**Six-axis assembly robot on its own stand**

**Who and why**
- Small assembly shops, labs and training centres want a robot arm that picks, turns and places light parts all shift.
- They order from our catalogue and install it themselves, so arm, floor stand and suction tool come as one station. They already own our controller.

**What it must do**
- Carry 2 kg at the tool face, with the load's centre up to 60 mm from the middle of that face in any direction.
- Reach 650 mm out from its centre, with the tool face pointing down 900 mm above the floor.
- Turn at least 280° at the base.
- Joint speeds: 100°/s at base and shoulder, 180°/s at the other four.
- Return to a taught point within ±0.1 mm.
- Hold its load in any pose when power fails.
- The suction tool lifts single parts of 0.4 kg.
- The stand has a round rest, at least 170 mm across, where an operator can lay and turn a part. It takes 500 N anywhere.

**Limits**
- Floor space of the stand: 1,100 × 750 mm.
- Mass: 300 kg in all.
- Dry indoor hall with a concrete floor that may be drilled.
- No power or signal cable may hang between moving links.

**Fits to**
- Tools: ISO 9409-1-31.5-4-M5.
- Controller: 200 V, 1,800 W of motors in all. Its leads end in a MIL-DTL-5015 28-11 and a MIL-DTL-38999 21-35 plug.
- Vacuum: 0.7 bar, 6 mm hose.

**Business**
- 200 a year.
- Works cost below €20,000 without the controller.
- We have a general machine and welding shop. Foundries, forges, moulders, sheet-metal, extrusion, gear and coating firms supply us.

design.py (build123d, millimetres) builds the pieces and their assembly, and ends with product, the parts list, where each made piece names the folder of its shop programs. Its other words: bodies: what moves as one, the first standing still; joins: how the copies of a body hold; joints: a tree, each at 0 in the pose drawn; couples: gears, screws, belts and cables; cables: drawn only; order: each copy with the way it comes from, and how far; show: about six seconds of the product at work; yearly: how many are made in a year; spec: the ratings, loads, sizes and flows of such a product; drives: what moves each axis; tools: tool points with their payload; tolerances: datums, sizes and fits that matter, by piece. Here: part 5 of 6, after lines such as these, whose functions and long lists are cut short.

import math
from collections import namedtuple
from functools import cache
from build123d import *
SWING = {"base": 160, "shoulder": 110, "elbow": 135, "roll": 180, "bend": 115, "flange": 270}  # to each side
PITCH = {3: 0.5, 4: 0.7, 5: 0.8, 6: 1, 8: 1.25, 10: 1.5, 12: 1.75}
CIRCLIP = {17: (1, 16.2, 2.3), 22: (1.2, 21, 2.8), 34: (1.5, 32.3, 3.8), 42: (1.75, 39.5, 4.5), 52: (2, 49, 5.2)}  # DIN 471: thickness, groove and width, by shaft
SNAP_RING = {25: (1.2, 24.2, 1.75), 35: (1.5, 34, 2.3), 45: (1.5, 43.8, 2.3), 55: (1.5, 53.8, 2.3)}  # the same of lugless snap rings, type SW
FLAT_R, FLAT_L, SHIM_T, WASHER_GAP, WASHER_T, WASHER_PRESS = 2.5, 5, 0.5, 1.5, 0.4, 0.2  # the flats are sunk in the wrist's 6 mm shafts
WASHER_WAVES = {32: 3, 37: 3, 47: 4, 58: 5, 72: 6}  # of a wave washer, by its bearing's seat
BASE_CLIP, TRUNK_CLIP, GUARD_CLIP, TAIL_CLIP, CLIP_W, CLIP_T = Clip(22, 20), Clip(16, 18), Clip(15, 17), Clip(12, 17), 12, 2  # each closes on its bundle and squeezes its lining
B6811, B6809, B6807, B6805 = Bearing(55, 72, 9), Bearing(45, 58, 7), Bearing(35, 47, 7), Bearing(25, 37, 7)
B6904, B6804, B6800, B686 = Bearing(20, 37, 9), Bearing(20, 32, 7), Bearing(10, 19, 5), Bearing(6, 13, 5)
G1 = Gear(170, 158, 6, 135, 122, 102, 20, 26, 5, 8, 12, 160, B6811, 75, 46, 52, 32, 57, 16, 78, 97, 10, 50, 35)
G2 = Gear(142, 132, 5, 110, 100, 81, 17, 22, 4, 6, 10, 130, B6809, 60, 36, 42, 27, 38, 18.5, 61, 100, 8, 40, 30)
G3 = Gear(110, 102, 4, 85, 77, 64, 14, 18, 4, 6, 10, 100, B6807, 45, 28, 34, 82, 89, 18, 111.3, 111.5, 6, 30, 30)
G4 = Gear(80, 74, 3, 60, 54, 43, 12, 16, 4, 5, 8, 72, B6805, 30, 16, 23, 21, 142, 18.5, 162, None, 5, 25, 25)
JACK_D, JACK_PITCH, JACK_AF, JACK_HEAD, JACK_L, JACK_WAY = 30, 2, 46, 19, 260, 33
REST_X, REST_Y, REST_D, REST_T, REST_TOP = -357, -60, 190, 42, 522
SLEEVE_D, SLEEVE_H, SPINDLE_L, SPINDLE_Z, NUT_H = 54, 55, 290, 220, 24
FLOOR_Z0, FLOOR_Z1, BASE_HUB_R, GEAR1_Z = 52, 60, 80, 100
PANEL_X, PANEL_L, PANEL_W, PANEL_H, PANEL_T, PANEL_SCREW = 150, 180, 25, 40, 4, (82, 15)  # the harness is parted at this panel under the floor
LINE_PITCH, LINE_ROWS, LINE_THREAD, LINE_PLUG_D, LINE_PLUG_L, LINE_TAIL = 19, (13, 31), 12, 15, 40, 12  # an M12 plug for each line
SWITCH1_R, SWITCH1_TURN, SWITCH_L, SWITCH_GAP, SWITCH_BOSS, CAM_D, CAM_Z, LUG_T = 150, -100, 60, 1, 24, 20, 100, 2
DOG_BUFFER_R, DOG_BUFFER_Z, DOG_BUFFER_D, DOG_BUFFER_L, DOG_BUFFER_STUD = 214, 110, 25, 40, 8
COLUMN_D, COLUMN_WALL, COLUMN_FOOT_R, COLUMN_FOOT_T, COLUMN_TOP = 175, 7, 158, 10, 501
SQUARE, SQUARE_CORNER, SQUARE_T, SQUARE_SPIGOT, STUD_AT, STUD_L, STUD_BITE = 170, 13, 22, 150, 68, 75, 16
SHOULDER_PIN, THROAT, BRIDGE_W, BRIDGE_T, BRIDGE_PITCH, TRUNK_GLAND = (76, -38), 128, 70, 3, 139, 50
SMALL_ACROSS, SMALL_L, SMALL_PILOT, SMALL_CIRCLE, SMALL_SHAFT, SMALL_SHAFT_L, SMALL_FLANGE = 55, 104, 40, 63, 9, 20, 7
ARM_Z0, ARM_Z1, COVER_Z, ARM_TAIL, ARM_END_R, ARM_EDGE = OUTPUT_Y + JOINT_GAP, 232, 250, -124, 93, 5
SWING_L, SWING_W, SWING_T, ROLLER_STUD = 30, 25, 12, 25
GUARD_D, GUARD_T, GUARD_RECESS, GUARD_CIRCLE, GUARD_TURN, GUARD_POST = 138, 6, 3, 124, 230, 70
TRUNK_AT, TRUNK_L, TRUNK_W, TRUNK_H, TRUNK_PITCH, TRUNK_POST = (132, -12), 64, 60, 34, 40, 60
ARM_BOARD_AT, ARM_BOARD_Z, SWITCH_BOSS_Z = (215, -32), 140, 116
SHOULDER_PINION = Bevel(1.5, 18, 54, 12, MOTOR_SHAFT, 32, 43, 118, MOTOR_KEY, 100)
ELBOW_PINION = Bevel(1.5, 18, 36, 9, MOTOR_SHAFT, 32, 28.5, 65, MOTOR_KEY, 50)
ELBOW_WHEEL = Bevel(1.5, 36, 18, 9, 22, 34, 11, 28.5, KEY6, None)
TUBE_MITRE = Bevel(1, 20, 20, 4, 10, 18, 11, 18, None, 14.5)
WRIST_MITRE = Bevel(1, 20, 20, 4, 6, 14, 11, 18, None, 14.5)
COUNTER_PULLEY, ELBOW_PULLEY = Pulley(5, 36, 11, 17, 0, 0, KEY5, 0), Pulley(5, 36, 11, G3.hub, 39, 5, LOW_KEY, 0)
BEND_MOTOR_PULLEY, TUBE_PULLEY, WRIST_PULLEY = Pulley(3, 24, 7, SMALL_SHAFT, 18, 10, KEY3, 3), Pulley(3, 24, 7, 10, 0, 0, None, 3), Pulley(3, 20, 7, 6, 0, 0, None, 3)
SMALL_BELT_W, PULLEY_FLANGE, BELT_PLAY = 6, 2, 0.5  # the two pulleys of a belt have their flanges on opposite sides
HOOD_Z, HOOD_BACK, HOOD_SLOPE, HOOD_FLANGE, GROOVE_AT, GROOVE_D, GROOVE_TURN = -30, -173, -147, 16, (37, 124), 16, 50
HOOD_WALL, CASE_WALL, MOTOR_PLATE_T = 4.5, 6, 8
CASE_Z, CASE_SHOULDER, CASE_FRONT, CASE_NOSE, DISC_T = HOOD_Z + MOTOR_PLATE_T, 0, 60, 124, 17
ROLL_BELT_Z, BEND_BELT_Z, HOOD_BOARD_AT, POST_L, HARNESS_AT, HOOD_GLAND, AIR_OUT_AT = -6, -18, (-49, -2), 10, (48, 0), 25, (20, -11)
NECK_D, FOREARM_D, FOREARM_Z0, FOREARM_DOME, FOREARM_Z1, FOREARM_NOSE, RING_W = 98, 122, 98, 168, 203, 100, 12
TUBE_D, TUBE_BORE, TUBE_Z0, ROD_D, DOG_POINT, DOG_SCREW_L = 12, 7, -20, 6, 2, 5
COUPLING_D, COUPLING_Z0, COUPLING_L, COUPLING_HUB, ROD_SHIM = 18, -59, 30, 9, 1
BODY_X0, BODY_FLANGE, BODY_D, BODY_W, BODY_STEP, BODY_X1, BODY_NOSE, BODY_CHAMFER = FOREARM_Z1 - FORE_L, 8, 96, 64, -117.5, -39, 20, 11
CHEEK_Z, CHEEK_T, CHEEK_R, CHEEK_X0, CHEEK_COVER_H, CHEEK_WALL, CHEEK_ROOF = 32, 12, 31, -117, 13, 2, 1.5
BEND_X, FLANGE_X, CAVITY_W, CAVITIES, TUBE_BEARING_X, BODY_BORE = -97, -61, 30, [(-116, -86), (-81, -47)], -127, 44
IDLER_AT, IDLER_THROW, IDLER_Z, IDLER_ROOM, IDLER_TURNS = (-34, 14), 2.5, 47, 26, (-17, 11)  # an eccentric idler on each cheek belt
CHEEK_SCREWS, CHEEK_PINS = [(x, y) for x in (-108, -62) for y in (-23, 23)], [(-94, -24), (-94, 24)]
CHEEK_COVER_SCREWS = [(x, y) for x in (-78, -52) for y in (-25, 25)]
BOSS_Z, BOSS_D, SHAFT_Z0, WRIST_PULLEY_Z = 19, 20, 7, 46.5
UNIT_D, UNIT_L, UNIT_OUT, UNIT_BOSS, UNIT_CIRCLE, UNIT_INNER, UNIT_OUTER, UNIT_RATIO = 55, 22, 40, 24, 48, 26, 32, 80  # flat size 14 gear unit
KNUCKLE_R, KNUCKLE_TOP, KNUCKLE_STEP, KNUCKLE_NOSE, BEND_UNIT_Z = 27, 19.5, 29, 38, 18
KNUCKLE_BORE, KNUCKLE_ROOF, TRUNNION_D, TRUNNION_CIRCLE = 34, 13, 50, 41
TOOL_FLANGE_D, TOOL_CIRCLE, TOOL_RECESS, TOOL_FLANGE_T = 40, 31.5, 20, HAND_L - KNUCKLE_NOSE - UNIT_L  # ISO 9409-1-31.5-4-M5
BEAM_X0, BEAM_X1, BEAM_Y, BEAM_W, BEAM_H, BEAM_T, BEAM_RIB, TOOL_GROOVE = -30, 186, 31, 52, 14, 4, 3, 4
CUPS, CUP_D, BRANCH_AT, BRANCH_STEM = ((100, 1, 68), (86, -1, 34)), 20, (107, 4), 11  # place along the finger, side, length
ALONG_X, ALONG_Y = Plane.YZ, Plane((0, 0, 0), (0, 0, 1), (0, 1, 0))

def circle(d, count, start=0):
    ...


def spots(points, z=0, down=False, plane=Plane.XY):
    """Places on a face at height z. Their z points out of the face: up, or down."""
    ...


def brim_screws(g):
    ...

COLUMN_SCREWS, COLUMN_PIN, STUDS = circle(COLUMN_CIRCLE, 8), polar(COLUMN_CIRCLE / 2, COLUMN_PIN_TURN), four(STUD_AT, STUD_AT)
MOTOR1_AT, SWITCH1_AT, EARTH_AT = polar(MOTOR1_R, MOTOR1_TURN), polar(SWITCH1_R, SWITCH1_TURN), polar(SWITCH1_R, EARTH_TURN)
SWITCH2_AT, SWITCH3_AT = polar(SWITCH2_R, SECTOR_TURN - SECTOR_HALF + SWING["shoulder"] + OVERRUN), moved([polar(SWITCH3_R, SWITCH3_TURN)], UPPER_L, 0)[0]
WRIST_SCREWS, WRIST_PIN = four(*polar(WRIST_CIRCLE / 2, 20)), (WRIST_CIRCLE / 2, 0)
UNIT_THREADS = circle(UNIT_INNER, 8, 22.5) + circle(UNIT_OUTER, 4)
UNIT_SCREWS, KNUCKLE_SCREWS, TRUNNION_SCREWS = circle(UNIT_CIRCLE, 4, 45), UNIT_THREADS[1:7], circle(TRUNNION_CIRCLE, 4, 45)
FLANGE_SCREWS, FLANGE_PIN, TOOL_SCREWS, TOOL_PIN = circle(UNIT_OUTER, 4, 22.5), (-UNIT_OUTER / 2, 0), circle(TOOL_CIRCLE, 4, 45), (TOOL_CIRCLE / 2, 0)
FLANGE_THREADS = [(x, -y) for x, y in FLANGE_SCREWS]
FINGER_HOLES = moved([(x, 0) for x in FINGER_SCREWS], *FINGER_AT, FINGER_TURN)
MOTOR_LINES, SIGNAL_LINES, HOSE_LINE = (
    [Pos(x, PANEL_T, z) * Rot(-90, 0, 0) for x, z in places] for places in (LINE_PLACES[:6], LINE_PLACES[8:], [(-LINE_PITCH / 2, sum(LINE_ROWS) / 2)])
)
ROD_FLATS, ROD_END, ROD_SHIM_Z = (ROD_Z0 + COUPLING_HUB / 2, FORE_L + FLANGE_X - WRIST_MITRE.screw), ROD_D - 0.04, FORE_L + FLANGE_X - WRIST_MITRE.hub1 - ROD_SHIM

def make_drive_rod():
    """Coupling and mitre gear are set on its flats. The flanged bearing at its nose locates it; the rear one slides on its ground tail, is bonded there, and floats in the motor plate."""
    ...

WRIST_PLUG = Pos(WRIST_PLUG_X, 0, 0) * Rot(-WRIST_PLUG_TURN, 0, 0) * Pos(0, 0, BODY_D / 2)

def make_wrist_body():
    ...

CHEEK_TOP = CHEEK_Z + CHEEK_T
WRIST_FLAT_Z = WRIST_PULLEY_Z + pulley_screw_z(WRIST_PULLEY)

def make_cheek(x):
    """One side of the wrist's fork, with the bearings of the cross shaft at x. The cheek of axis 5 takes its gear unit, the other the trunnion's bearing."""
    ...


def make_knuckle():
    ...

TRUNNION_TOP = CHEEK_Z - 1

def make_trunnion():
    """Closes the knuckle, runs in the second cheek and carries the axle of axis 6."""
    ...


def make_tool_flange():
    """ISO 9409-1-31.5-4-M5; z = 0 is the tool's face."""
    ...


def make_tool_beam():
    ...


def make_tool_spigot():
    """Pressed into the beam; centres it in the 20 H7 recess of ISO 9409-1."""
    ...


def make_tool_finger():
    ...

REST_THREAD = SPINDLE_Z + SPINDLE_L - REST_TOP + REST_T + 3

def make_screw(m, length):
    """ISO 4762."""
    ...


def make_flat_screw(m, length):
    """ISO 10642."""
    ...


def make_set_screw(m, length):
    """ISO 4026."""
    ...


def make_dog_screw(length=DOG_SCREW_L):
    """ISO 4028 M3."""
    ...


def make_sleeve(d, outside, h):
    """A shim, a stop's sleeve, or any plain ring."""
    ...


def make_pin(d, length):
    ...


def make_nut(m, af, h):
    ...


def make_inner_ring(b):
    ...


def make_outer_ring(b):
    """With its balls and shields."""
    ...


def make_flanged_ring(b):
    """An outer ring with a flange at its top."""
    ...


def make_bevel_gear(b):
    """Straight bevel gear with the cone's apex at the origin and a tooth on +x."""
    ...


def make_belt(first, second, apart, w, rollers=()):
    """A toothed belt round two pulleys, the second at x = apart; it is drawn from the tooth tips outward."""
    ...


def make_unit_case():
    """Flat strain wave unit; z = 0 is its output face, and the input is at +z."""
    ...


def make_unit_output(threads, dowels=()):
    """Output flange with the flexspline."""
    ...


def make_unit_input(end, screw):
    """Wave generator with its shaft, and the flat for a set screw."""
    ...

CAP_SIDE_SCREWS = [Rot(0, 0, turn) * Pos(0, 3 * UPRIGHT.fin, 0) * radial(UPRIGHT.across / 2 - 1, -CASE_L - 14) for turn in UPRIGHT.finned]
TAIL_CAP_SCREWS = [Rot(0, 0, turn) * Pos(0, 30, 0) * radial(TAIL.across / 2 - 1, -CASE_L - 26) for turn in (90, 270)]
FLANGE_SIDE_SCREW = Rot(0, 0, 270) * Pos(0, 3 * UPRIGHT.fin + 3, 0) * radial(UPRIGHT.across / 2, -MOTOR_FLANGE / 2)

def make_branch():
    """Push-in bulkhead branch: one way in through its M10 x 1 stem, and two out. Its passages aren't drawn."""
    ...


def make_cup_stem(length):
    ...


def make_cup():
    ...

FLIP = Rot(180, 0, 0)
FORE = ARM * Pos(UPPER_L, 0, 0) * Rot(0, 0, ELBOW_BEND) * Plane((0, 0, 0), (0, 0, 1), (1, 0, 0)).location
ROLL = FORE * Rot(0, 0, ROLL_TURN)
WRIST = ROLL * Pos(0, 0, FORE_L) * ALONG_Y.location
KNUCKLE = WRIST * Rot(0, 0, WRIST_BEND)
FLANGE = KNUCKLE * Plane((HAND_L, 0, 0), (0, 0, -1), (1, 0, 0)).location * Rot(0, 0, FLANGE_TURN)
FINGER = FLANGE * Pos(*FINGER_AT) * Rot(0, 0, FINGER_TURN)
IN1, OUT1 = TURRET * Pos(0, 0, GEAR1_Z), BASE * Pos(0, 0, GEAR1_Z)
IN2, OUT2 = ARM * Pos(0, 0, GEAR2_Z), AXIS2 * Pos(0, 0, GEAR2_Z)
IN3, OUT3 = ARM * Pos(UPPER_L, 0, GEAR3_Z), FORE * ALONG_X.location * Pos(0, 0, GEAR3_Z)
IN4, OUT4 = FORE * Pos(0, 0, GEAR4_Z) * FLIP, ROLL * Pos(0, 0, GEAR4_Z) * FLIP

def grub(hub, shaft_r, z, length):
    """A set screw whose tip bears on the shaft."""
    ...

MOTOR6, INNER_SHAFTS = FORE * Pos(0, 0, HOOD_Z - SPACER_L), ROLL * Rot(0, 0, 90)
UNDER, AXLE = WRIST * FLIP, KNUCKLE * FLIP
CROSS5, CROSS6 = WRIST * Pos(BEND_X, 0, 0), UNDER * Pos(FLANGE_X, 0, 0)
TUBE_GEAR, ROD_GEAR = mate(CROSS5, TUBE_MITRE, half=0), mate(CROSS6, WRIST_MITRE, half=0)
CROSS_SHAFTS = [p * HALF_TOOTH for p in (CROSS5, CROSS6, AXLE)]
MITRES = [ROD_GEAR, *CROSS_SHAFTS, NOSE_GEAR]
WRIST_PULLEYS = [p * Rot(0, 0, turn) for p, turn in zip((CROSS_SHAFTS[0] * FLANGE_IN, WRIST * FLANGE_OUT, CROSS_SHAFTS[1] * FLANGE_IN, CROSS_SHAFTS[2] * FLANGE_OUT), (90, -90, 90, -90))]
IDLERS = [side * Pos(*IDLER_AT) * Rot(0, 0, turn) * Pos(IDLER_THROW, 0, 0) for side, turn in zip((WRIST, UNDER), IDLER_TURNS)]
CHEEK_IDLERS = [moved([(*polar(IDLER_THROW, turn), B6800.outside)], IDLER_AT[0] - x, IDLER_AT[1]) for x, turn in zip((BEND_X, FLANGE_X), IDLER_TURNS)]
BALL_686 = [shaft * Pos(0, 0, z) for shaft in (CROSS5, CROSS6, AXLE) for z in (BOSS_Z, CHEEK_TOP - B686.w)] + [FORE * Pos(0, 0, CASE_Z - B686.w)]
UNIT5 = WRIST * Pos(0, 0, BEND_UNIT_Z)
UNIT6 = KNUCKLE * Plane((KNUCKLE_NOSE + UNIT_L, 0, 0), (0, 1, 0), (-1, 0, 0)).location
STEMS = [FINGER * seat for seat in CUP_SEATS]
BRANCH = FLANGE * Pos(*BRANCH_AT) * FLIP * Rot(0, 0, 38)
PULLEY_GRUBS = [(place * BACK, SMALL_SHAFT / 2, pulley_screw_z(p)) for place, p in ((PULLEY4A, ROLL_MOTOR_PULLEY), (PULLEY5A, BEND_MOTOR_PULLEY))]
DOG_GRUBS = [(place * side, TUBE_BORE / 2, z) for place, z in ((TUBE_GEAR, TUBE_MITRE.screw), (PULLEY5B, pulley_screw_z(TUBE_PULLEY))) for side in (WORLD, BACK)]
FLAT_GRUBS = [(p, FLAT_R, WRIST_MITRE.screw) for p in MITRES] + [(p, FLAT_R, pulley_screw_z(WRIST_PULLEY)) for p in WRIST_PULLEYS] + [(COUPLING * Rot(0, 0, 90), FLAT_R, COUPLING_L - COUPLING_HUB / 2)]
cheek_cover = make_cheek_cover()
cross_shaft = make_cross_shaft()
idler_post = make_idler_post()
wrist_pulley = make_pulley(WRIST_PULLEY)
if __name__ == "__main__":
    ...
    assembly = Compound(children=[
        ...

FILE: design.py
        INNER_SHAFTS * make_drive_rod(),  # Drive rod-1
        FORE * Pos(0, 0, ROD_SHIM_Z - B686.w) * make_inner_ring(B686),  # Bearing F686 inner-1
        FORE * Pos(0, 0, ROD_SHIM_Z - B686.w) * make_flanged_ring(B686),  # Bearing F686 outer-1
        FORE * Pos(0, 0, ROD_SHIM_Z) * make_sleeve(ROD_D + 0.02, ROD_D + 2, ROD_SHIM),  # Rod shim-1
        # Wrist
        WRIST * make_wrist_body(),  # Wrist body-1
        *[WRIST * p * make_screw(5, 16) for p in spots(WRIST_SCREWS, BODY_X0 + BODY_FLANGE, plane=ALONG_X)],  # Wrist screw
        ROLL * Pos(*WRIST_PIN, FOREARM_Z1 - BODY_FLANGE) * make_pin(5, 16),  # Wrist pin-1
        WRIST * WRIST_PLUG * make_flat_screw(6, 12),  # Wrist plug-1
        WRIST * make_cheek(BEND_X),  # Bend cheek-1
        UNDER * make_cheek(FLANGE_X),  # Flange cheek-1
        *[p * cheek_cover for p in (WRIST, UNDER)],  # Cheek cover
        *[p * make_screw(4, 16) for p in [side * s for side in (WRIST, UNDER) for s in spots(CHEEK_SCREWS, CHEEK_TOP - 4)]],  # Cheek screw
        *[p * make_pin(4, 16) for p in [side * s for side in (WRIST, UNDER) for s in spots(CHEEK_PINS, CHEEK_Z - 8)]],  # Cheek pin
        *[p * make_screw(3, 20) for p in [side * s for side in (WRIST, UNDER) for s in spots(CHEEK_COVER_SCREWS, CHEEK_TOP + CHEEK_COVER_H)]],  # Cheek cover screw
        *[p * cross_shaft for p in CROSS_SHAFTS],  # Cross shaft
        *[p * make_inner_ring(B686) for p in BALL_686],  # Bearing 686 inner
        *[p * make_outer_ring(B686) for p in BALL_686],  # Bearing 686 outer
        *[p * idler_post for p in IDLERS],  # Idler post
        *[p * Pos(*IDLER_AT, IDLER_Z + B6800.w) * make_screw(3, 16) for p in (WRIST, UNDER)],  # Idler screw
        TUBE_GEAR * make_bevel_gear(TUBE_MITRE),  # Tube mitre-1
        *[p * make_bevel_gear(WRIST_MITRE) for p in MITRES],  # Wrist mitre
        *[grub(*p, DOG_SCREW_L) * make_dog_screw() for p in DOG_GRUBS],  # Dog screw
        *[grub(*p, 4) * make_set_screw(3, 4) for p in FLAT_GRUBS],  # Hub set screw
        *[p * Pos(0, 0, WRIST_MITRE.hub1) * make_sleeve(ROD_D + 0.02, ROD_D + 2, BOSS_Z - WRIST_MITRE.hub1) for p in CROSS_SHAFTS],  # Mitre shim
        *[p * wrist_pulley for p in WRIST_PULLEYS],  # Wrist pulley
        *[grub(*p, 4) * make_set_screw(3, 4) for p in PULLEY_GRUBS],  # Pulley set screw
        CROSS5 * Pos(0, 0, WRIST_PULLEY_Z + BELT_PLAY / 2) * make_belt(WRIST_PULLEY, WRIST_PULLEY, -BEND_X, SMALL_BELT_W, CHEEK_IDLERS[0]),  # Bend cheek belt-1
        CROSS6 * Pos(0, 0, WRIST_PULLEY_Z + BELT_PLAY / 2) * make_belt(WRIST_PULLEY, WRIST_PULLEY, -FLANGE_X, SMALL_BELT_W, CHEEK_IDLERS[1]),  # Flange cheek belt-1
        UNIT5 * Rot(0, 0, 45) * make_unit_case(),  # Bend unit case-1
        KNUCKLE * Pos(0, 0, BEND_UNIT_Z) * make_unit_output(UNIT_THREADS),  # Bend unit output-1
        UNIT5 * Rot(0, 0, 90) * make_unit_input(WRIST_PULLEY_Z + WRIST_PULLEY.w - BEND_UNIT_Z, WRIST_FLAT_Z - BEND_UNIT_Z),  # Bend wave generator-1
        UNIT6 * make_unit_case(),  # Flange unit case-1
        FLANGE * Pos(0, 0, -TOOL_FLANGE_T) * FLIP * make_unit_output(FLANGE_THREADS, [FLANGE_PIN]),  # Flange unit output-1
        UNIT6 * Rot(0, 0, 90) * make_unit_input(KNUCKLE_NOSE + UNIT_L - SHAFT_Z0, KNUCKLE_NOSE + UNIT_L - WRIST_MITRE.screw),  # Flange wave generator-1
        *[WRIST * p * make_screw(3, 10) for p in spots(UNIT_SCREWS, CHEEK_TOP)],  # Bend unit screw
        KNUCKLE * make_knuckle(),  # Knuckle-1
        *[KNUCKLE * p * make_screw(3, 10) for p in spots(KNUCKLE_SCREWS, KNUCKLE_ROOF, True)],  # Knuckle screw
        AXLE * make_trunnion(),  # Trunnion-1
        *[AXLE * p * make_flat_screw(3, 10) for p in spots(TRUNNION_SCREWS, TRUNNION_TOP)],  # Trunnion screw
        UNDER * Pos(0, 0, CHEEK_Z) * make_inner_ring(B6805),  # Bearing 6805 inner-3
        UNDER * Pos(0, 0, CHEEK_Z) * make_outer_ring(B6805),  # Bearing 6805 outer-3
        *[UNIT6 * p * make_screw(3, 20) for p in spots(UNIT_SCREWS, 7, True)],  # Flange unit screw
        # Flange and tool
        FLANGE * make_tool_flange(),  # Tool flange-1
        *[FLANGE * p * make_screw(3, 10) for p in spots(FLANGE_SCREWS, -5)],  # Flange screw
        FLANGE * Pos(*FLANGE_PIN, -TOOL_FLANGE_T - 5) * make_pin(3, 10),  # Flange pin-1
        FLANGE * make_tool_spigot(),  # Tool spigot-1
        FLANGE * Pos(*TOOL_PIN, -8) * make_pin(5, 12),  # Tool pin-1
        FLANGE * make_tool_beam(),  # Tool beam-1
        FINGER * make_tool_finger(),  # Tool finger-1
        *[FLANGE * p * make_screw(5, 12) for p in spots(TOOL_SCREWS + FINGER_HOLES, BEAM_T)],  # Tool screw
        BRANCH * make_branch(),  # Air branch-1
        FLANGE * Pos(*BRANCH_AT, BEAM_T) * make_nut(10, 16, 5),  # Branch nut-1
        STEMS[0] * make_cup_stem(CUPS[0][2]),  # Long cup stem-1
        STEMS[1] * make_cup_stem(CUPS[1][2]),  # Short cup stem-1
        *[p * make_cup() for p in [stem * Pos(0, 0, cup[2] - 12) for stem, cup in zip(STEMS, CUPS)]],  # Suction cup
    ])


# ======== The product
A356, AL, SHEET_AL, PROFILE = "aluminium A356", "aluminium 6061-T6", "aluminium 5052-H32", "aluminium 6063-T6"
S235, C45, CRMO = "mild steel S235", "steel C45", "alloy steel 42CrMo4"
LIGHT, CREAM, DARK, WHITE, MOTOR_GREY = "#b4b093 paint", "#c9bf96 paint", "#4b4940 paint", "#d8d5c8 paint", "#33342f paint"
STEEL, ZINC, BLACKENED, ALUMINIUM, HARD_ANODISED = "steel", "zinc steel", "blackened steel", "aluminium", "#766b50 anodised aluminium"
BLACK, BLUE, GREY = "black plastic", "#3450a0 plastic", "#8a8d88 paint"
UPRIGHT_SERVO = "AC servo motor, frame 92, 500 W 200 V, 1.4 Nm, with 24 V 12 W 2 Nm spring brake, incremental encoder and thermal protector"
TAIL_SERVO = "AC servo motor, frame 116, 500 W 200 V, 1.5 Nm, with shaft seal, 24 V 12 W 2 Nm spring brake, incremental encoder and thermal protector"
SMALL_SERVO = "AC servo motor, frame 55, 100 W 200 V, 0.3 Nm, with 24 V 6 W 0.3 Nm spring brake, multi-turn absolute encoder and thermal protector"
HAT_SET = "strain wave reducer, high-torque hat set size {}, 50:1, for a hollow cam shaft: circular spline, flexspline and flexible bearing"
BEND_UNIT = "flat strain wave reducer unit size 14, 80:1, with output bearing and short input shaft"
FLANGE_UNIT = "flat strain wave reducer unit size 14, 80:1, with output bearing and long input shaft"
SHOULDER_BEVELS = "hardened and lapped bevel gear set, module 1.5, 18:54, with a shank pinion for a 19 mm motor shaft and a 35 mm bearing"
ELBOW_BEVELS = "hardened and lapped bevel gear set, module 1.5, 18:36, with a shank pinion for a 19 mm motor shaft"
COUNTS = {
    "Leg": 4, "Deck beam": 2, "Post": 2, "Upper skirt": 2, "Deck screw": 23, "Skirt screw": 8, "Jack bolt": 4, "Jack nut": 4, "Rest nut": 2, "Ball unit": 3, "Foot bolt": 3, "Foot pin": 2,
    "Base plate screw": 4, "Index plate": 2, "Bearing 6811 inner": 2, "Bearing 6811 outer": 2, "Base spline screw": 16, "Base brim screw": 12, "Lid screw": 6, "Lid pin": 2,
    "Column screw": 8, "Stool screw": 4, "Upright motor screw": 4, "Shoulder stud": 4, "Dome nut": 4, "Shoulder cap screw": 4, "Bearing 6809 inner": 2, "Bearing 6809 outer": 2,
    "Shoulder spline screw": 16, "Shoulder brim screw": 12, "Arm cover screw": 5, "Tail motor case": 2, "Tail motor cap": 2, "Tail motor stator": 2, "Tail motor brake": 2,
    "Tail motor encoder": 2, "Tail motor rotor": 2, "Tail motor screw": 8, "Arm set screw": 2, "Roller arm": 2, "Roller arm screw": 2,
    "Roller nut": 2, "Roller stud": 2, "Roller ring": 2, "Brake board": 2, "Board screw": 8, "Board post": 4, "Trunk post": 2, "Trunk screw": 2, "Reference switch": 3, "Switch nut": 3,
    "Bearing 6807 inner": 3, "Bearing 6807 outer": 3, "Elbow spline screw": 16, "Elbow brim screw": 12, "Motor plate screw": 4, "Motor plate pin": 2, "Hood screw": 4, "Wrist motor case": 3,
    "Wrist motor stator": 3, "Wrist motor brake": 3, "Wrist motor encoder": 3, "Wrist motor rotor": 3, "Wrist motor screw": 8, "Spacer screw": 4, "Hood set screw": 2,
    "Bearing 6805 inner": 3, "Bearing 6805 outer": 3, "Roll spline screw": 16, "Roll brim screw": 12, "Neck screw": 6, "Bearing 6800 inner": 4, "Bearing 6800 outer": 4, "Wrist screw": 4,
    "Cheek cover": 2, "Cheek screw": 8, "Cheek pin": 4, "Cheek cover screw": 8, "Cross shaft": 3, "Bearing 686 inner": 7, "Bearing 686 outer": 7, "Wrist mitre": 5, "Wrist pulley": 4,
    "Pulley set screw": 2, "Bend unit screw": 4, "Knuckle screw": 6, "Trunnion screw": 4, "Flange unit screw": 4, "Flange screw": 4, "Tool screw": 6, "Suction cup": 2, "Floor rail": 2,
    "Low screw": 4, "Socket screw": 4, "Input key": 4, "Tag screw": 2, "Bridge screw": 2, "Sector screw": 3, "Crown lid screw": 4,
    "Pinion shim": 2, "Well lid screw": 4, "Guard post": 3, "Guard flat screw": 2, "Motor slide": 2, "Slide screw": 8, "Idler post": 2, "Idler screw": 2, "Dog screw": 4, "Hub set screw": 10,
    "Motor cap screw": 4, "Power socket screw": 4, "Panel screw": 2, "Motor line plug": 6, "Signal line plug": 8, "Earth bar screw": 2, "Dog buffer": 2, "Sector pin": 2, "Crown shim": 2,
    "Elbow buffer": 2, "Buffer peg": 2, "Mitre shim": 3, "Tail cap screw": 4,
}


def made(folder, material, finish, **more):
    return {"folder": folder, "material": material, "finish": finish, **more}


def bought(name, finish=None, grams=None, **more):
    return {"bought": name, **({"finish": finish, "grams": grams} if finish else {}), **more}


def male(d, pitch, z0, z1):
    return {"male": True, "d": d, "pitch": pitch, "from": [0, 0, z0], "to": [0, 0, z1]}


def female(points, d, z0, z1, pitch=None):
    return [{"male": False, "d": d, "pitch": pitch or PITCH[d], "from": [x, y, z0], "to": [x, y, z1]} for x, y in points]


def side_thread(m, outside, inside, z, way=1):
    return {"male": False, "d": m, "pitch": PITCH[m], "from": [way * outside / 2, 0, z], "to": [way * inside / 2, 0, z]}


def button_threads(places):
    return [{"male": False, "d": 5, "pitch": PITCH[5], "from": point(p), "to": point(p, z=-13.2)} for p in places]


def hub_thread(b, m, way=1):
    return side_thread(m, b.hub, b.bore, b.screw, way)


def circlip(d, grams):
    return bought(f"circlip DIN 471 {d}x{CIRCLIP[d][0]}", BLACKENED, grams, material="spring steel", flexible=True)


def snap_ring(g, grams):
    return bought(f"snap ring for shafts SW {g.bearing.d}x{SNAP_RING[g.bearing.d][0]}", BLACKENED, grams, material="spring steel", flexible=True)


def wave_washer(b, grams):
    return bought(f"wave spring washer for a {b.outside} mm bearing seat, {WASHER_WAVES[b.outside]} waves, {WASHER_T} thick, 3 high when free", BLACKENED, grams, material="spring steel", flexible=True)


def p_clip(clip, grams):
    return bought(f"rubber-lined P-clip DIN 3016 {clip.d}x{CLIP_W} for M5", ZINC, grams)


def copies(*names):
    """A piece's name stands for all its copies."""
    return [c for n in names for c in ([n] if n[-1].isdigit() and "-" in n else [f"{n}-{k + 1}" for k in range(COUNTS.get(n, 1))])]


def some(name, *numbers):
    return [f"{name}-{k}" for k in numbers]


def point(frame, x=0, y=0, z=0):
    return [round(v, 4) for v in (frame * Pos(x, y, z)).position]


def way(frame, x=0, y=0, z=0):
    return [round(a - b, 6) for a, b in zip((frame * Pos(x, y, z)).position, frame.position)]


PIECES = {
    "Deck": made("deck", S235, WHITE),
    "Leg": made("leg", S235, WHITE),
    "Floor rail": made("floor_rail", S235, WHITE),
    "Deck beam": made("deck_beam", S235, WHITE),
    "Post": made("post", S235, WHITE),
    "Top plate": made("top_plate", S235, WHITE),
    "Lower skirt": made("lower_skirt", S235, WHITE),
    "End plate": made("end_plate", S235, WHITE),
    "Upper skirt": made("upper_skirt", S235, WHITE),
    "Deck screw": bought("ISO7380 M5x12", WHITE, 2),
    "Low screw": bought("ISO7380 M5x12", WHITE, 2),
    "Skirt screw": bought("ISO7380 M5x12", WHITE, 2),
    "Edge rail": made("edge_rail", S235, WHITE),
    "Jack bolt": bought("hexagon bolt M30x2x260 DIN 961", WHITE, 1650, threads=[male(JACK_D, JACK_PITCH, 0, -JACK_L)]),
    "Jack nut": bought("hexagon nut M30x2 ISO 8673", WHITE, 220, material=S235, threads=female([(0, 0)], JACK_D, 0, NUT_H, JACK_PITCH)),
    "Rest post": made("rest_post", S235, WHITE),
    "Rest plate": made("rest_plate", S235, WHITE),
    "Rest sleeve": made("rest_sleeve", S235, WHITE, threads=female([(0, 0)], JACK_D, 0, SLEEVE_H, JACK_PITCH)),
    "Rest spindle": bought("hexagon bolt M30x2 DIN 961, zinc plated, supplied cut to 290", ZINC, 1810, threads=[male(JACK_D, JACK_PITCH, 0, -SPINDLE_L)]),
    "Rest nut": bought("hexagon nut M30x2 ISO 8673", WHITE, 220, threads=female([(0, 0)], JACK_D, 0, NUT_H, JACK_PITCH)),
    "Rest disc": made("rest_disc", C45, STEEL, threads=female([(0, 0)], JACK_D, -REST_T, REST_THREAD - REST_T, JACK_PITCH)),
    "Ball unit": bought("flanged ball transfer unit, 15 mm ball", STEEL, 60),
    "Lever post": made("lever_post", S235, WHITE),
    "Lever handle": made("lever_handle", C45, ZINC),

    "Lever screw": bought("ISO4762 M12x30"),
    "Strap": made("strap", S235, WHITE),
    "Strap bolt": bought("ISO4762 M12x100"),
    "Foot bolt": bought("ISO4762 M12x90", ZINC, 93),
    "Foot pin": bought("ISO2338 8x90"),
    "Base": made("base", A356, DARK, threads=female([SWITCH1_AT], 8, FLOOR_Z1, FLOOR_Z0, 1)),
    "Base plate": made("base_plate", S235, ZINC),
    "Base plate screw": bought("ISO4762 M4x10"),
    "Power socket": bought("flange socket and plug MIL-DTL-5015 28-11, 500 V: 18 poles 13 A, and 4 poles 23 A for 2.5 mm2, one of them a leading earth, with cable clamp", GREY, 230),
    "Power socket screw": bought("ISO4762 M4x10"),
    "Signal socket": bought("flange socket and plug MIL-DTL-38999 21-35, 79 poles 24 V 3 A, with cable clamp", GREY, 150),
    "Socket screw": bought("ISO4762 M3x10"),
    "Plug panel": made("plug_panel", PROFILE, ALUMINIUM, threads=[{"male": False, "d": LINE_THREAD, "pitch": 1, "from": point(p), "to": point(p, z=-PANEL_T)} for p in MOTOR_LINES + SIGNAL_LINES + HOSE_LINE]),
    "Panel screw": bought("ISO4762 M5x12"),
    "Motor line plug": bought("M12 M-coded panel socket and plug, shielded, 5 poles and leading earth, 630 V 8 A", "chrome", 30, threads=[male(LINE_THREAD, 1, 0, -LINE_TAIL)]),
    "Signal line plug": bought("M12 A-coded panel socket and plug, shielded, 12 poles 30 V 1.5 A", "chrome", 26, threads=[male(LINE_THREAD, 1, 0, -LINE_TAIL)]),
    "Hose union": bought("screw-in air union M12x1, push-in at both ends for 6 mm hose", "chrome", 16, threads=[male(LINE_THREAD, 1, 0, -LINE_TAIL)]),
    "Earth bar": bought("brass earth terminal bar, 8 ways for 0.25 to 6 mm2", "brass", 62),
    "Earth bar screw": bought("ISO4762 M5x20"),
    "Air valve": bought("quarter-turn plug cock M12x1.5 with push-in ends, vacuum to 10 bar", "brass", 140, threads=[male(12, 1.5, 0, -10)]),
    "Air valve handle": bought("quarter-turn plug cock M12x1.5 with push-in ends, vacuum to 10 bar", BLUE, 10),
    "Stop post": made("stop_post", CRMO, BLACKENED),
    "Stop buffer": bought("polyurethane sleeve 19.5x28x63, 92 Shore A", BLACK, 23, material="TPU"),
    "Base clip": p_clip(BASE_CLIP, 11),
    "Base clip screw": bought("ISO4762 M5x12"),
    "Earth lug": bought("ring terminal M6 with captive toothed washer, for 2.5 mm2", "copper", 3),
    "Earth screw": bought("ISO4762 M6x10"),
    "Index plate": made("index_plate", SHEET_AL, ALUMINIUM),
    "Base circular spline": bought(HAT_SET.format(40), BLACKENED, 860),
    "Base flexspline": bought(HAT_SET.format(40), STEEL, 420),
    "Base wave generator": bought(HAT_SET.format(40), STEEL, 260),
    "Base inner race": bought("crossed roller bearing 105x170 for size 40", STEEL, 1200),
    "Base outer race": bought("crossed roller bearing 105x170 for size 40", STEEL, 1650, threads=female(brim_screws(G1), G1.m, G1.brim, G1.brim - G1.race_thread)),
    "Base seal": bought("thin radial shaft seal 135x160x6", BLACK, 35, material="rubber NBR"),
    "Base input shaft": made("base_input_shaft", CRMO, STEEL),
    "Base snap ring": snap_ring(G1, 4.5),
    "Input key": bought("parallel key DIN 6885-3 A 5x3x10", STEEL, 1),
    "Base input cover": made("base_input_cover", AL, ALUMINIUM),
    "Base wave washer": wave_washer(B6811, 1.5),
    "Base circlip": circlip(G1.hub, 11),
    "Base guard tube": made("base_guard_tube", AL, ALUMINIUM),
    "Bearing 6811 inner": bought("deep groove ball bearing 6811 2RS", STEEL, 28),
    "Bearing 6811 outer": bought("deep groove ball bearing 6811 2RS", STEEL, 55),
    "Base spline screw": bought("ISO4762 M6x50"),
    "Base brim screw": bought("ISO4762 M6x35"),
    "Drum": made("drum", A356, DARK),
    "Lid": made("lid", A356, DARK),
    "Column": made("column", A356, DARK, threads=female(STUDS, 10, COLUMN_TOP, COLUMN_TOP - SQUARE_T)),
    "Lid screw": bought("ISO4762 M6x70"),
    "Lid pin": bought("ISO2338 8x35"),
    "Dog buffer": bought("polyurethane stop buffer 25x40 with an M6 stud, 92 Shore A", BLACK, 30, material="TPU", threads=[male(6, 1, 0, -DOG_BUFFER_STUD)]),
    "Column screw": bought("ISO4762 M8x25"),
    "Grommet": bought("rubber grommet for a 24 mm hole", BLACK, 4, material="rubber NBR"),
    "Column pin": bought("ISO2338 8x24"),
    "Tag screw": bought("ISO4762 M5x8", ZINC, 3),
    "Sight plug": bought("blind rubber grommet for a 25 mm hole", BLACK, 7, material="rubber NBR"),
    "Cable bridge": made("cable_bridge", S235, ZINC),
    "Bridge screw": bought("ISO4762 M4x12"),
    "Trunk gland": bought("split cable gland M50x1.5 with a multi-hole insert", BLACK, 60, threads=[male(TRUNK_GLAND, 1.5, 0, -12)]),
    "Gland nut": bought("lock nut M50x1.5 for a cable gland", BLACK, 10, threads=female([(0, 0)], TRUNK_GLAND, 0, 6, 1.5)),
    "Base pulley": made("base_pulley", AL, ALUMINIUM),
    "Base motor pulley": made("base_motor_pulley", AL, ALUMINIUM),
    "Base set screw": bought("ISO4026 M5x6"),
    "Base belt": bought("toothed belt HTD 510-5M-12", BLACK, 22, material="rubber CR"),
    "Motor stool": made("motor_stool", AL, DARK),
    "Stool screw": bought("ISO4762 M6x25"),
    "Upright motor case": bought(UPRIGHT_SERVO, MOTOR_GREY, 1150, threads=button_threads([FLANGE_SIDE_SCREW])),
    "Upright motor cap": bought(UPRIGHT_SERVO, MOTOR_GREY, 620, threads=button_threads(CAP_SIDE_SCREWS)),
    "Motor cap screw": bought("ISO7380 M5x12", ZINC, 2),
    "Motor flange screw": bought("ISO7380 M5x12", ZINC, 2),
    "Upright motor stator": bought(UPRIGHT_SERVO, "copper", 1200),
    "Upright motor brake": bought(UPRIGHT_SERVO, BLACKENED, 450),
    "Upright motor encoder": bought(UPRIGHT_SERVO, BLACK, 120),
    "Upright motor rotor": bought(UPRIGHT_SERVO, STEEL, 950),
    "Upright motor screw": bought("ISO4762 M6x20", ZINC, 7),
    "Shoulder": made("shoulder", A356, LIGHT),
    "Shoulder stud": bought("ROD M10x75"),
    "Dome nut": bought("DIN1587 M10"),
    "Shoulder pin": bought("ISO2338 8x24"),
    "Stop sector": made("stop_sector", S235, ZINC),
    "Sector screw": bought("ISO10642 M6x25"),
    "Sector pin": bought("ISO2338 8x24"),
    "Shoulder cap": made("shoulder_cap", AL, LIGHT),
    "Shoulder cap screw": bought("ISO10642 M4x12"),
    "Shoulder circular spline": bought(HAT_SET.format(32), BLACKENED, 520),
    "Shoulder flexspline": bought(HAT_SET.format(32), STEEL, 250),
    "Shoulder wave generator": bought(HAT_SET.format(32), STEEL, 120),
    "Shoulder inner race": bought("crossed roller bearing 84x142 for size 32", STEEL, 700),
    "Shoulder outer race": bought("crossed roller bearing 84x142 for size 32", STEEL, 900, threads=female(brim_screws(G2), G2.m, G2.brim, G2.brim - G2.race_thread)),
    "Shoulder seal": bought("thin radial shaft seal 110x130x6", BLACK, 25, material="rubber NBR"),
    "Shoulder input shaft": made("shoulder_input_shaft", CRMO, STEEL),
    "Shoulder snap ring": snap_ring(G2, 3.7),
    "Shoulder input cover": made("shoulder_input_cover", AL, ALUMINIUM),
    "Shoulder wave washer": wave_washer(B6809, 1.2),
    "Shoulder circlip": circlip(G2.hub, 7),
    "Shoulder guard tube": made("shoulder_guard_tube", C45, STEEL),
    "Bearing 6809 inner": bought("deep groove ball bearing 6809 2RS", STEEL, 13),
    "Bearing 6809 outer": bought("deep groove ball bearing 6809 2RS", STEEL, 27),
    "Shoulder spline screw": bought("ISO4762 M5x40"),
    "Shoulder brim screw": bought("ISO4762 M5x30"),
    "Upper arm": made("upper_arm", A356, LIGHT, threads=female([SWITCH2_AT, SWITCH3_AT], 8, SWITCH_BOSS_Z, ARM_Z0, 1)),
    "Arm cover": made("arm_cover", A356, LIGHT),
    "Arm cover screw": bought("ISO4762 M5x20"),
    "Grease plug": bought("ISO4762 M8x8"),
    "Stop pin": bought("hardened dowel pin ISO 8734 20x50", STEEL, 122),
    "Elbow stop pin": bought("hardened dowel pin ISO 8734 16x50", STEEL, 78),
    "Stop pad": bought("polyurethane sleeve 19.5x50x17, 92 Shore A", BLACK, 34, material="TPU"),
    "Tail motor case": bought(TAIL_SERVO, MOTOR_GREY, 2100),
    "Tail motor cap": bought(TAIL_SERVO, MOTOR_GREY, 900, threads=button_threads(TAIL_CAP_SCREWS)),
    "Tail cap screw": bought("ISO7380 M5x12", ZINC, 2),
    "Tail motor stator": bought(TAIL_SERVO, "copper", 1200),
    "Tail motor brake": bought(TAIL_SERVO, BLACKENED, 450),
    "Tail motor encoder": bought(TAIL_SERVO, BLACK, 120),
    "Tail motor rotor": bought(TAIL_SERVO, STEEL, 950),
    "Tail motor screw": bought("ISO4762 M6x20"),
    "Shoulder pinion": bought(SHOULDER_BEVELS, STEEL, 430, threads=[hub_thread(SHOULDER_PINION, 5)]),
    "Shoulder crown": bought(SHOULDER_BEVELS, STEEL, 220),
    "Crown shim": bought("pack of shim rings DIN 988 42x52; rings are moved from one side of the crown to the other for backlash", STEEL, 3),
    "Pinion seal": bought("radial shaft seal 32x42x7", BLACK, 6, material="rubber NBR"),
    "Crown lid": made("crown_lid", AL, ALUMINIUM),
    "Crown lid seal": bought("radial shaft seal 33x45x7", BLACK, 7, material="rubber NBR"),
    "Crown lid screw": bought("ISO4762 M5x20"),
    "Trunk clip": p_clip(TRUNK_CLIP, 9),
    "Guard clip": p_clip(GUARD_CLIP, 9),
    "Tail clip": p_clip(TAIL_CLIP, 8),
    "Elbow pinion": bought(ELBOW_BEVELS, STEEL, 180, threads=[hub_thread(ELBOW_PINION, 5)]),
    "Elbow wheel": bought(ELBOW_BEVELS, STEEL, 110),
    "Wheel shim": bought("bearing shim ring 30x37, 0.2 to 0.8, picked for backlash", STEEL, 1.3),
    "Pinion shim": bought("shim ring DIN 988 12x18, picked for the tooth contact", STEEL, 0.6),
    "Arm set screw": bought("ISO4026 M5x6"),
    "Countershaft": made("countershaft", CRMO, STEEL),
    "Bearing 6904 inner": bought("deep groove ball bearing 6904 2RS", STEEL, 12),
    "Bearing 6904 outer": bought("deep groove ball bearing 6904 2RS", STEEL, 25),
    "Bearing 6804 inner": bought("BEARING 6804"),
    "Bearing 6804 outer": bought("BEARING 6804"),
    "Wheel key": bought("parallel key DIN 6885 A 6x6x14", STEEL, 3.6),
    "Counter key": bought("parallel key DIN 6885 A 5x5x10", STEEL, 1.8),
    "Wheel circlip": circlip(ELBOW_WHEEL.bore, 1.7),
    "Counter circlip": circlip(COUNTER_PULLEY.bore, 0.9),
    "Counter wave washer": wave_washer(B6804, 0.6),
    "Well lid": made("well_lid", AL, ALUMINIUM),
    "Well lid seal": bought("radial shaft seal 19x30x6", BLACK, 4, material="rubber NBR"),
    "Well lid screw": bought("ISO10642 M4x12"),
    "Pulley guard": made("pulley_guard", "acetal (POM)", BLACK),
    "Guard post": bought("hexagon spacer M5x70, steel, male and female", ZINC, 30, threads=[male(5, 0.8, 0, -8), *female([(0, 0)], 5, GUARD_POST, GUARD_POST - 12)]),
    "Guard screw": bought("ISO4762 M5x16"),
    "Guard flat screw": bought("ISO10642 M5x16"),
    "Counter pulley": made("counter_pulley", AL, ALUMINIUM),
    "Elbow pulley": made("elbow_pulley", AL, ALUMINIUM),
    "Elbow belt": bought("toothed belt HTD 1125-5M-9", BLACK, 36, material="rubber CR"),
    "Roller arm": made("roller_arm", S235, ZINC),
    "Roller arm screw": bought("ISO4762 M8x25"),
    "Roller nut": bought("ISO4035 M12x1.5"),
    "Roller stud": bought("stud track roller KR 30, sealed", STEEL, 40, threads=[male(12, 1.5, -SWING_T, -ROLLER_STUD)]),
    "Roller ring": bought("stud track roller KR 30, sealed", STEEL, 50),
    "Brake board": made("brake_board", "FR4", "green plastic"),
    "Board screw": bought("ISO4762 M3x8"),
    "Board post": bought("hexagon spacer M3x10, male and female", "brass", 2, threads=[male(3, 0.5, 0, -6), *female([(0, 0)], 3, POST_L, 2)]),
    "Trunk post": bought("hexagon spacer M5x60, steel, male and female", ZINC, 26, threads=[male(5, 0.8, 0, -8), *female([(0, 0)], 5, TRUNK_POST, TRUNK_POST - 12)]),
    "Trunk plug": bought("keyed modular plug and socket with cable clamps: power module of 12 poles 250 V 5 A, shielded signal module of 36 poles, one air contact and earth", GREY, 160),
    "Trunk screw": bought("ISO4762 M5x45"),
    "Reference switch": bought("inductive proximity switch M8x1, 24 V PNP, flush, 2 mm on all metals", "chrome", 20, threads=[male(8, 1, 0, SWITCH_L - 6)]),
    "Switch nut": bought("ISO4035 M8x1"),
    "Elbow circular spline": bought(HAT_SET.format(25), BLACKENED, 240),
    "Elbow flexspline": bought(HAT_SET.format(25), STEEL, 130),
    "Elbow wave generator": bought(HAT_SET.format(25), STEEL, 60),
    "Elbow inner race": bought("crossed roller bearing 67x110 for size 25", STEEL, 340),
    "Elbow outer race": bought("crossed roller bearing 67x110 for size 25", STEEL, 450, threads=female(brim_screws(G3), G3.m, G3.brim, G3.brim - G3.race_thread)),
    "Elbow seal": bought("thin radial shaft seal 85x100x6", BLACK, 14, material="rubber NBR"),
    "Elbow input shaft": made("elbow_input_shaft", CRMO, STEEL),
    "Elbow snap ring": snap_ring(G3, 2.9),
    "Elbow input cover": made("elbow_input_cover", AL, ALUMINIUM),
    "Elbow wave washer": wave_washer(B6807, 1),
    "Elbow circlip": circlip(G3.hub, 4),
    "Elbow guard tube": made("elbow_guard_tube", AL, ALUMINIUM),
    "Bearing 6807 inner": bought("deep groove ball bearing 6807 2RS", STEEL, 9),
    "Bearing 6807 outer": bought("deep groove ball bearing 6807 2RS", STEEL, 20),
    "Elbow spline screw": bought("ISO4762 M4x30"),
    "Elbow brim screw": bought("ISO4762 M4x30"),
    "Elbow housing": made("elbow_housing", A356, LIGHT),
    "Elbow buffer": bought("polyurethane buffer block 30x17x11 with a fixing hole, 92 Shore A", BLACK, 6.5, material="TPU"),
    "Buffer peg": bought("ISO2338 4x16"),
    "Motor plate": made("motor_plate", AL, LIGHT, threads=female([HARNESS_AT], HOOD_GLAND, HOOD_Z, CASE_Z, 1.5)),
    "Motor plate screw": bought("ISO4762 M5x12"),
    "Motor plate pin": bought("ISO2338 5x16"),
    "Hood gland": bought("split cable gland M25x1.5 with a multi-hole insert", BLACK, 14, threads=[male(HOOD_GLAND, 1.5, 0, -MOTOR_PLATE_T)]),
    "Hood": made("hood", A356, LIGHT),
    "Hood screw": bought("ISO4762 M5x25"),
    "Air outlet": bought("screw-in air union M10x1, push-in at both ends for 6 mm hose", "chrome", 14, threads=[male(10, 1, 0, -6)]),
    "Wrist motor case": bought(SMALL_SERVO, MOTOR_GREY, 260),
    "Wrist motor stator": bought(SMALL_SERVO, "copper", 280),
    "Wrist motor brake": bought(SMALL_SERVO, BLACKENED, 150),
    "Wrist motor encoder": bought(SMALL_SERVO, BLACK, 40),
    "Wrist motor rotor": bought(SMALL_SERVO, STEEL, 160),
    "Wrist motor screw": bought("ISO4762 M4x12"),
    "Motor slide": made("motor_slide", S235, ZINC),
    "Slide screw": bought("ISO4762 M5x12"),
    "Motor spacer": made("motor_spacer", AL, ALUMINIUM),
    "Spacer screw": bought("ISO4762 M4x45"),
    "Roll motor pulley": made("roll_motor_pulley", AL, ALUMINIUM),
    "Roll pulley": made("roll_pulley", AL, ALUMINIUM),
    "Bend motor pulley": made("bend_motor_pulley", AL, ALUMINIUM),
    "Tube pulley": made("tube_pulley", AL, ALUMINIUM),
    "Roll belt": bought("toothed belt HTD 234-3M-6", BLACK, 4, material="rubber CR"),
    "Bend belt": bought("toothed belt HTD 216-3M-6", BLACK, 3, material="rubber CR"),
    "Coupling": bought("beam coupling 18x30, bores 9 with keyway and 6 with set screw hole, 1.5 Nm", ALUMINIUM, 14, threads=[
        side_thread(4, COUPLING_D, SMALL_SHAFT, COUPLING_HUB / 2),
        {"male": False, "d": 3, "pitch": PITCH[3], "from": [0, COUPLING_D / 2, COUPLING_L - COUPLING_HUB / 2], "to": [0, ROD_D / 2, COUPLING_L - COUPLING_HUB / 2]},
    ]),
    "Hood set screw": bought("ISO4026 M4x4"),
    "Roll circular spline": bought(HAT_SET.format(17), BLACKENED, 110),
    "Roll flexspline": bought(HAT_SET.format(17), STEEL, 55),
    "Roll wave generator": bought(HAT_SET.format(17), STEEL, 18),
    "Roll inner race": bought("crossed roller bearing 46x80 for size 17", STEEL, 170),
    "Roll outer race": bought("crossed roller bearing 46x80 for size 17", STEEL, 240, threads=female(brim_screws(G4), G4.m, G4.brim, G4.brim - G4.race_thread)),
    "Roll seal": bought("thin radial shaft seal 60x72x6", BLACK, 6, material="rubber NBR"),
    "Roll input shaft": made("roll_input_shaft", CRMO, STEEL),
    "Roll snap ring": snap_ring(G4, 1.3),
    "Roll input cover": made("roll_input_cover", AL, ALUMINIUM),
    "Roll wave washer": wave_washer(B6805, 0.7),
    "Bearing 6805 inner": bought("BEARING 6805"),
    "Bearing 6805 outer": bought("BEARING 6805"),
    "Roll spline screw": bought("ISO4762 M3x25"),
    "Roll brim screw": bought("ISO4762 M3x25"),
    "Neck": made("neck", AL, "#5a5248 paint"),
    "Neck screw": bought("ISO4762 M4x16"),
    "Neck pin": bought("ISO2338 4x12"),
    "Forearm": made("forearm", AL, CREAM),
    "Index ring": made("index_ring", AL, "polished aluminium"),
    "Tube shaft": made("tube_shaft", CRMO, STEEL),
    "Bearing 6800 inner": bought("BEARING 6800"),
    "Bearing 6800 outer": bought("BEARING 6800"),
    "Bearing F686 inner": bought("flanged deep groove ball bearing F686 ZZ", STEEL, 1),
    "Bearing F686 outer": bought("flanged deep groove ball bearing F686 ZZ", STEEL, 2),
    "Rod shim": bought("shim ring 6x8, picked for backlash", STEEL, 0.2),
    "Drive rod": made("drive_rod", "hardened shaft steel", STEEL),
    "Wrist body": made("wrist_body", AL, HARD_ANODISED),
    "Wrist plug": bought("ISO10642 M6x12"),
    "Wrist screw": bought("ISO4762 M5x16"),
    "Wrist pin": bought("ISO2338 5x16"),
    "Bend cheek": made("bend_cheek", AL, HARD_ANODISED),
    "Flange cheek": made("flange_cheek", AL, HARD_ANODISED),
    "Cheek cover": made("cheek_cover", AL, HARD_ANODISED),
    "Cheek screw": bought("ISO4762 M4x16"),
    "Cheek pin": bought("ISO2338 4x16"),
    "Cheek cover screw": bought("ISO4762 M3x20"),
    "Cross shaft": made("cross_shaft", CRMO, STEEL),
    "Bearing 686 inner": bought("BEARING 686"),
    "Bearing 686 outer": bought("BEARING 686"),
    "Idler post": made("idler_post", C45, STEEL),
    "Idler screw": bought("ISO4762 M3x16"),
    "Tube mitre": bought("hardened mitre gear, module 1, 20 teeth, bore 10, with two set screw holes", STEEL, 14, threads=[hub_thread(TUBE_MITRE, 3, way) for way in (1, -1)]),
    "Wrist mitre": bought("hardened mitre gear, module 1, 20 teeth, bore 6, with a set screw hole", STEEL, 13, threads=[hub_thread(WRIST_MITRE, 3)]),
    "Dog screw": bought("dog-point set screw ISO 4028 M3x5", BLACKENED, 0.2, threads=[male(3, PITCH[3], 0, 2 - DOG_SCREW_L)]),
    "Hub set screw": bought("ISO4026 M3x4"),
    "Mitre shim": bought("shim ring 6x8, picked for backlash", STEEL, 0.2),
    "Wrist pulley": made("wrist_pulley", AL, ALUMINIUM),
    "Pulley set screw": bought("ISO4026 M3x4"),
    "Bend cheek belt": bought("toothed belt HTD 255-3M-6", BLACK, 4, material="rubber CR"),
    "Flange cheek belt": bought("toothed belt HTD 183-3M-6", BLACK, 3, material="rubber CR"),
    "Bend unit case": bought(BEND_UNIT, STEEL, 190, threads=female(circle(UNIT_CIRCLE, 4), 3, UNIT_L, UNIT_L - 8)),
    "Bend unit output": bought(BEND_UNIT, STEEL, 100, threads=female(UNIT_THREADS, 3, 0, 7)),
    "Bend wave generator": bought(BEND_UNIT, STEEL, 50),
    "Flange unit case": bought(FLANGE_UNIT, STEEL, 190, threads=female(circle(UNIT_CIRCLE, 4), 3, UNIT_L, UNIT_L - 8)),
    "Flange unit output": bought(FLANGE_UNIT, STEEL, 100, threads=female(FLANGE_THREADS, 3, 0, 7)),
    "Flange wave generator": bought(FLANGE_UNIT, STEEL, 50),
    "Bend unit screw": bought("ISO4762 M3x10"),
    "Knuckle": made("knuckle", AL, HARD_ANODISED),
    "Knuckle screw": bought("ISO4762 M3x10"),
    "Trunnion": made("trunnion", CRMO, STEEL),
    "Trunnion screw": bought("ISO10642 M3x10"),
    "Flange unit screw": bought("ISO4762 M3x20"),
    "Tool flange": made("tool_flange", CRMO, BLACKENED),
    "Flange screw": bought("ISO4762 M3x10"),
    "Flange pin": bought("ISO2338 3x10"),
    "Tool spigot": made("tool_spigot", C45, STEEL),
    "Tool pin": bought("ISO2338 5x12"),
    "Tool beam": made("tool_beam", PROFILE, ALUMINIUM),
    "Tool finger": made("tool_finger", PROFILE, ALUMINIUM),
    "Tool screw": bought("ISO4762 M5x12"),
    "Air branch": bought("push-in bulkhead Y branch M10x1, 6 mm to two 4 mm", BLUE, 14, threads=[male(10, 1, 0, -BRANCH_STEM)]),
    "Branch nut": bought("ISO4035 M10x1"),
    "Long cup stem": bought("suction cup holder M6, 68 mm, with side port and a check valve that shuts an open cup", "chrome", 28, threads=[male(6, 1, 0, -8)]),
    "Short cup stem": bought("suction cup holder M6, 34 mm, with side port and a check valve that shuts an open cup", "chrome", 15, threads=[male(6, 1, 0, -8)]),
    "Suction cup": bought("bellows suction cup, 20 mm", "#6b5550 rubber", 2, material="rubber NBR"),
}

BODIES = {
    "ground": ["Deck-1"],
    "air valve": copies("Air valve handle"),
    "turret": copies("Index plate-2", "Base flexspline", "Base outer race", "Base seal", "Base input cover", "Bearing 6811 outer-2", "Base brim screw", "Drum", "Lid", "Column", "Lid screw",
        "Lid pin", "Column screw", "Grommet", "Motor stool", "Stool screw", "Upright motor case", "Upright motor cap", "Upright motor stator", "Upright motor brake", "Upright motor encoder",
        "Upright motor screw", "Shoulder", "Shoulder stud", "Dome nut", "Shoulder cap", "Shoulder cap screw", "Shoulder circular spline", "Shoulder inner race", "Shoulder guard tube",
        "Bearing 6809 outer-1", "Shoulder spline screw", "Base wave washer", "Column pin", "Tag screw", "Sight plug", "Cable bridge", "Bridge screw", "Trunk gland", "Gland nut", "Base belt",
        "Shoulder pin", "Stop sector", "Sector screw", "Sector pin", "Motor cap screw", "Motor flange screw", "Dog buffer"),
    "base input": copies("Base wave generator", "Base input shaft", "Bearing 6811 inner", "Base pulley", "Input key-1", "Base circlip", "Base snap ring"),
    "base motor": copies("Upright motor rotor", "Base motor pulley", "Base set screw"),
    "upper arm": copies("Shoulder flexspline", "Shoulder outer race", "Shoulder seal", "Shoulder input cover", "Bearing 6809 outer-2", "Shoulder brim screw", "Upper arm", "Arm cover",
        "Arm cover screw", "Grease plug", "Tail motor case", "Tail motor cap", "Tail motor stator", "Tail motor brake", "Tail motor encoder", "Tail motor screw", "Bearing 6904 outer",
        "Elbow belt", "Roller arm", "Roller arm screw", "Roller nut", "Roller stud", "Brake board-1", "Board screw-1", "Board screw-2", "Board screw-3", "Board screw-4", "Trunk post",
        "Trunk plug", "Trunk screw", "Reference switch-2", "Reference switch-3", "Switch nut-2", "Switch nut-3", "Elbow flexspline", "Elbow outer race", "Elbow seal", "Elbow input cover",
        "Bearing 6807 outer-2", "Elbow brim screw", "Shoulder wave washer", "Elbow wave washer", "Stop pin", "Stop pad", "Pinion seal", "Crown lid", "Crown lid seal", "Crown lid screw",
        "Trunk clip", "Guard clip", "Tail clip", "Counter wave washer", "Well lid", "Well lid screw", "Pulley guard", "Guard post", "Guard screw", "Guard flat screw", "Well lid seal", "Wheel shim",
        "Bearing 6804 outer", "Bearing 6807 outer-3", "Elbow stop pin", "Tail cap screw"),
    "shoulder input": copies("Shoulder wave generator", "Shoulder input shaft", "Bearing 6809 inner", "Shoulder crown", "Input key-2", "Crown shim", "Shoulder circlip", "Shoulder snap ring"),
    "shoulder motor": copies("Tail motor rotor-1", "Shoulder pinion", "Arm set screw-1", "Pinion shim-1", "Bearing 6807 inner-3"),
    "elbow motor": copies("Tail motor rotor-2", "Elbow pinion", "Arm set screw-2", "Pinion shim-2"),
    "countershaft": copies("Countershaft", "Bearing 6904 inner", "Bearing 6804 inner", "Counter pulley", "Elbow wheel", "Wheel key", "Wheel circlip", "Counter key", "Counter circlip"),
    "elbow input": copies("Elbow pulley", "Elbow wave generator", "Elbow input shaft", "Bearing 6807 inner-1", "Bearing 6807 inner-2", "Input key-3", "Elbow circlip", "Elbow snap ring"),
    "back roller": copies("Roller ring-1"),
    "front roller": copies("Roller ring-2"),
    "elbow housing": copies("Brake board-2", "Board screw-5", "Board screw-6", "Board screw-7", "Board screw-8", "Board post", "Elbow circular spline", "Elbow inner race",
        "Elbow guard tube", "Bearing 6807 outer-1", "Elbow spline screw", "Elbow housing", "Motor plate", "Motor plate screw", "Motor plate pin", "Hood", "Hood screw", "Air outlet",
        "Wrist motor case", "Wrist motor stator", "Wrist motor brake", "Wrist motor encoder", "Wrist motor screw", "Motor spacer", "Spacer screw", "Roll belt", "Bend belt",
        "Roll flexspline", "Roll outer race", "Roll seal", "Roll input cover", "Bearing 6805 outer-2", "Roll brim screw", "Neck", "Neck screw", "Hood gland", "Motor slide", "Slide screw",
        "Roll wave washer", "Neck pin", "Bearing 686 outer-7", "Elbow buffer", "Buffer peg"),
    "roll motor": copies("Wrist motor rotor-1", "Roll motor pulley", "Pulley set screw-1"),
    "bend motor": copies("Wrist motor rotor-2", "Bend motor pulley", "Pulley set screw-2"),
    "rod": copies("Wrist motor rotor-3", "Coupling", "Hood set screw-2", "Drive rod", "Wrist mitre-1", "Hub set screw-1", "Hub set screw-10", "Rod shim", "Bearing F686 inner",
        "Bearing 686 inner-7"),
    "roll input": copies("Roll pulley", "Hood set screw-1", "Roll wave generator", "Roll input shaft", "Bearing 6805 inner-1", "Bearing 6805 inner-2", "Bearing 6800 outer-1", "Input key-4",
        "Roll snap ring"),
    "tube": copies("Tube pulley", "Tube shaft", "Tube mitre", "Bearing 6800 inner-1", "Bearing 6800 inner-2", "Dog screw"),
    "forearm": copies("Roll circular spline", "Roll inner race", "Bearing 6805 outer-1", "Bearing 6805 outer-3", "Roll spline screw", "Forearm", "Index ring", "Bearing 6800 outer-2",
        "Wrist body", "Wrist plug", "Wrist screw", "Bend cheek", "Flange cheek", "Cheek cover", "Cheek screw", "Cheek pin", "Cheek cover screw", "Bearing 686 outer-1", "Bearing 686 outer-2",
        "Bearing 686 outer-3", "Bearing 686 outer-4", "Bend cheek belt", "Flange cheek belt", "Bend unit case", "Bend unit screw", "Bearing F686 outer", "Wrist pin", "Idler post",
        "Idler screw", "Bearing 6800 inner-3", "Bearing 6800 inner-4"),
    "bend cross shaft": copies("Cross shaft-1", "Bearing 686 inner-1", "Bearing 686 inner-2", "Wrist mitre-2", "Wrist pulley-1", "Hub set screw-2", "Hub set screw-6", "Mitre shim-1"),
    "flange cross shaft": copies("Cross shaft-2", "Bearing 686 inner-3", "Bearing 686 inner-4", "Wrist mitre-3", "Wrist pulley-3", "Hub set screw-3", "Hub set screw-8", "Mitre shim-2"),
    "axle": copies("Cross shaft-3", "Bearing 686 inner-5", "Bearing 686 inner-6", "Wrist mitre-4", "Wrist pulley-4", "Hub set screw-4", "Hub set screw-9", "Mitre shim-3"),
    "knuckle": copies("Bearing 686 outer-5", "Bearing 686 outer-6", "Bend unit output", "Flange unit case", "Knuckle", "Knuckle screw", "Trunnion", "Trunnion screw", "Bearing 6805 inner-3",
        "Flange unit screw"),
    "flange input": copies("Wrist mitre-5", "Flange wave generator", "Hub set screw-5"),
    "bend input": copies("Wrist pulley-2", "Bend wave generator", "Hub set screw-7"),
    "tool": copies("Flange unit output", "Tool flange", "Flange screw", "Tool pin", "Tool beam", "Tool finger", "Tool screw", "Air branch", "Branch nut", "Long cup stem", "Short cup stem",
        "Suction cup", "Flange pin", "Tool spigot"),
    "bend idler": copies("Bearing 6800 outer-3"),
    "flange idler": copies("Bearing 6800 outer-4"),
}

UP, DOWN, AHEAD, BEHIND = (0, 0, 1), (0, 0, -1), (1, 0, 0), (-1, 0, 0)
GEARS = {"Base": (G1, "6811", IN1), "Shoulder": (G2, "6809", IN2), "Elbow": (G3, "6807", IN3), "Roll": (G4, "6805", IN4)}


# ---- Joints and gearing
def hinge(name, on, moves, frame, stands_at=None):
    limits = {} if stands_at is None else {"range": [-SWING[name] - stands_at, SWING[name] - stands_at]}
    return {"name": name, "type": "hinge", "on": on, "moves": moves, "at": point(frame), "axis": way(frame, *UP), **limits}


def spinner(body, on, frame):
    return hinge(body, on, body, frame)


def mesh(follows, drive, ratio, follower, driver, **more):
    return {"follows": follows, "drive": drive, "ratio": ratio, "between": [follower, driver], **more}
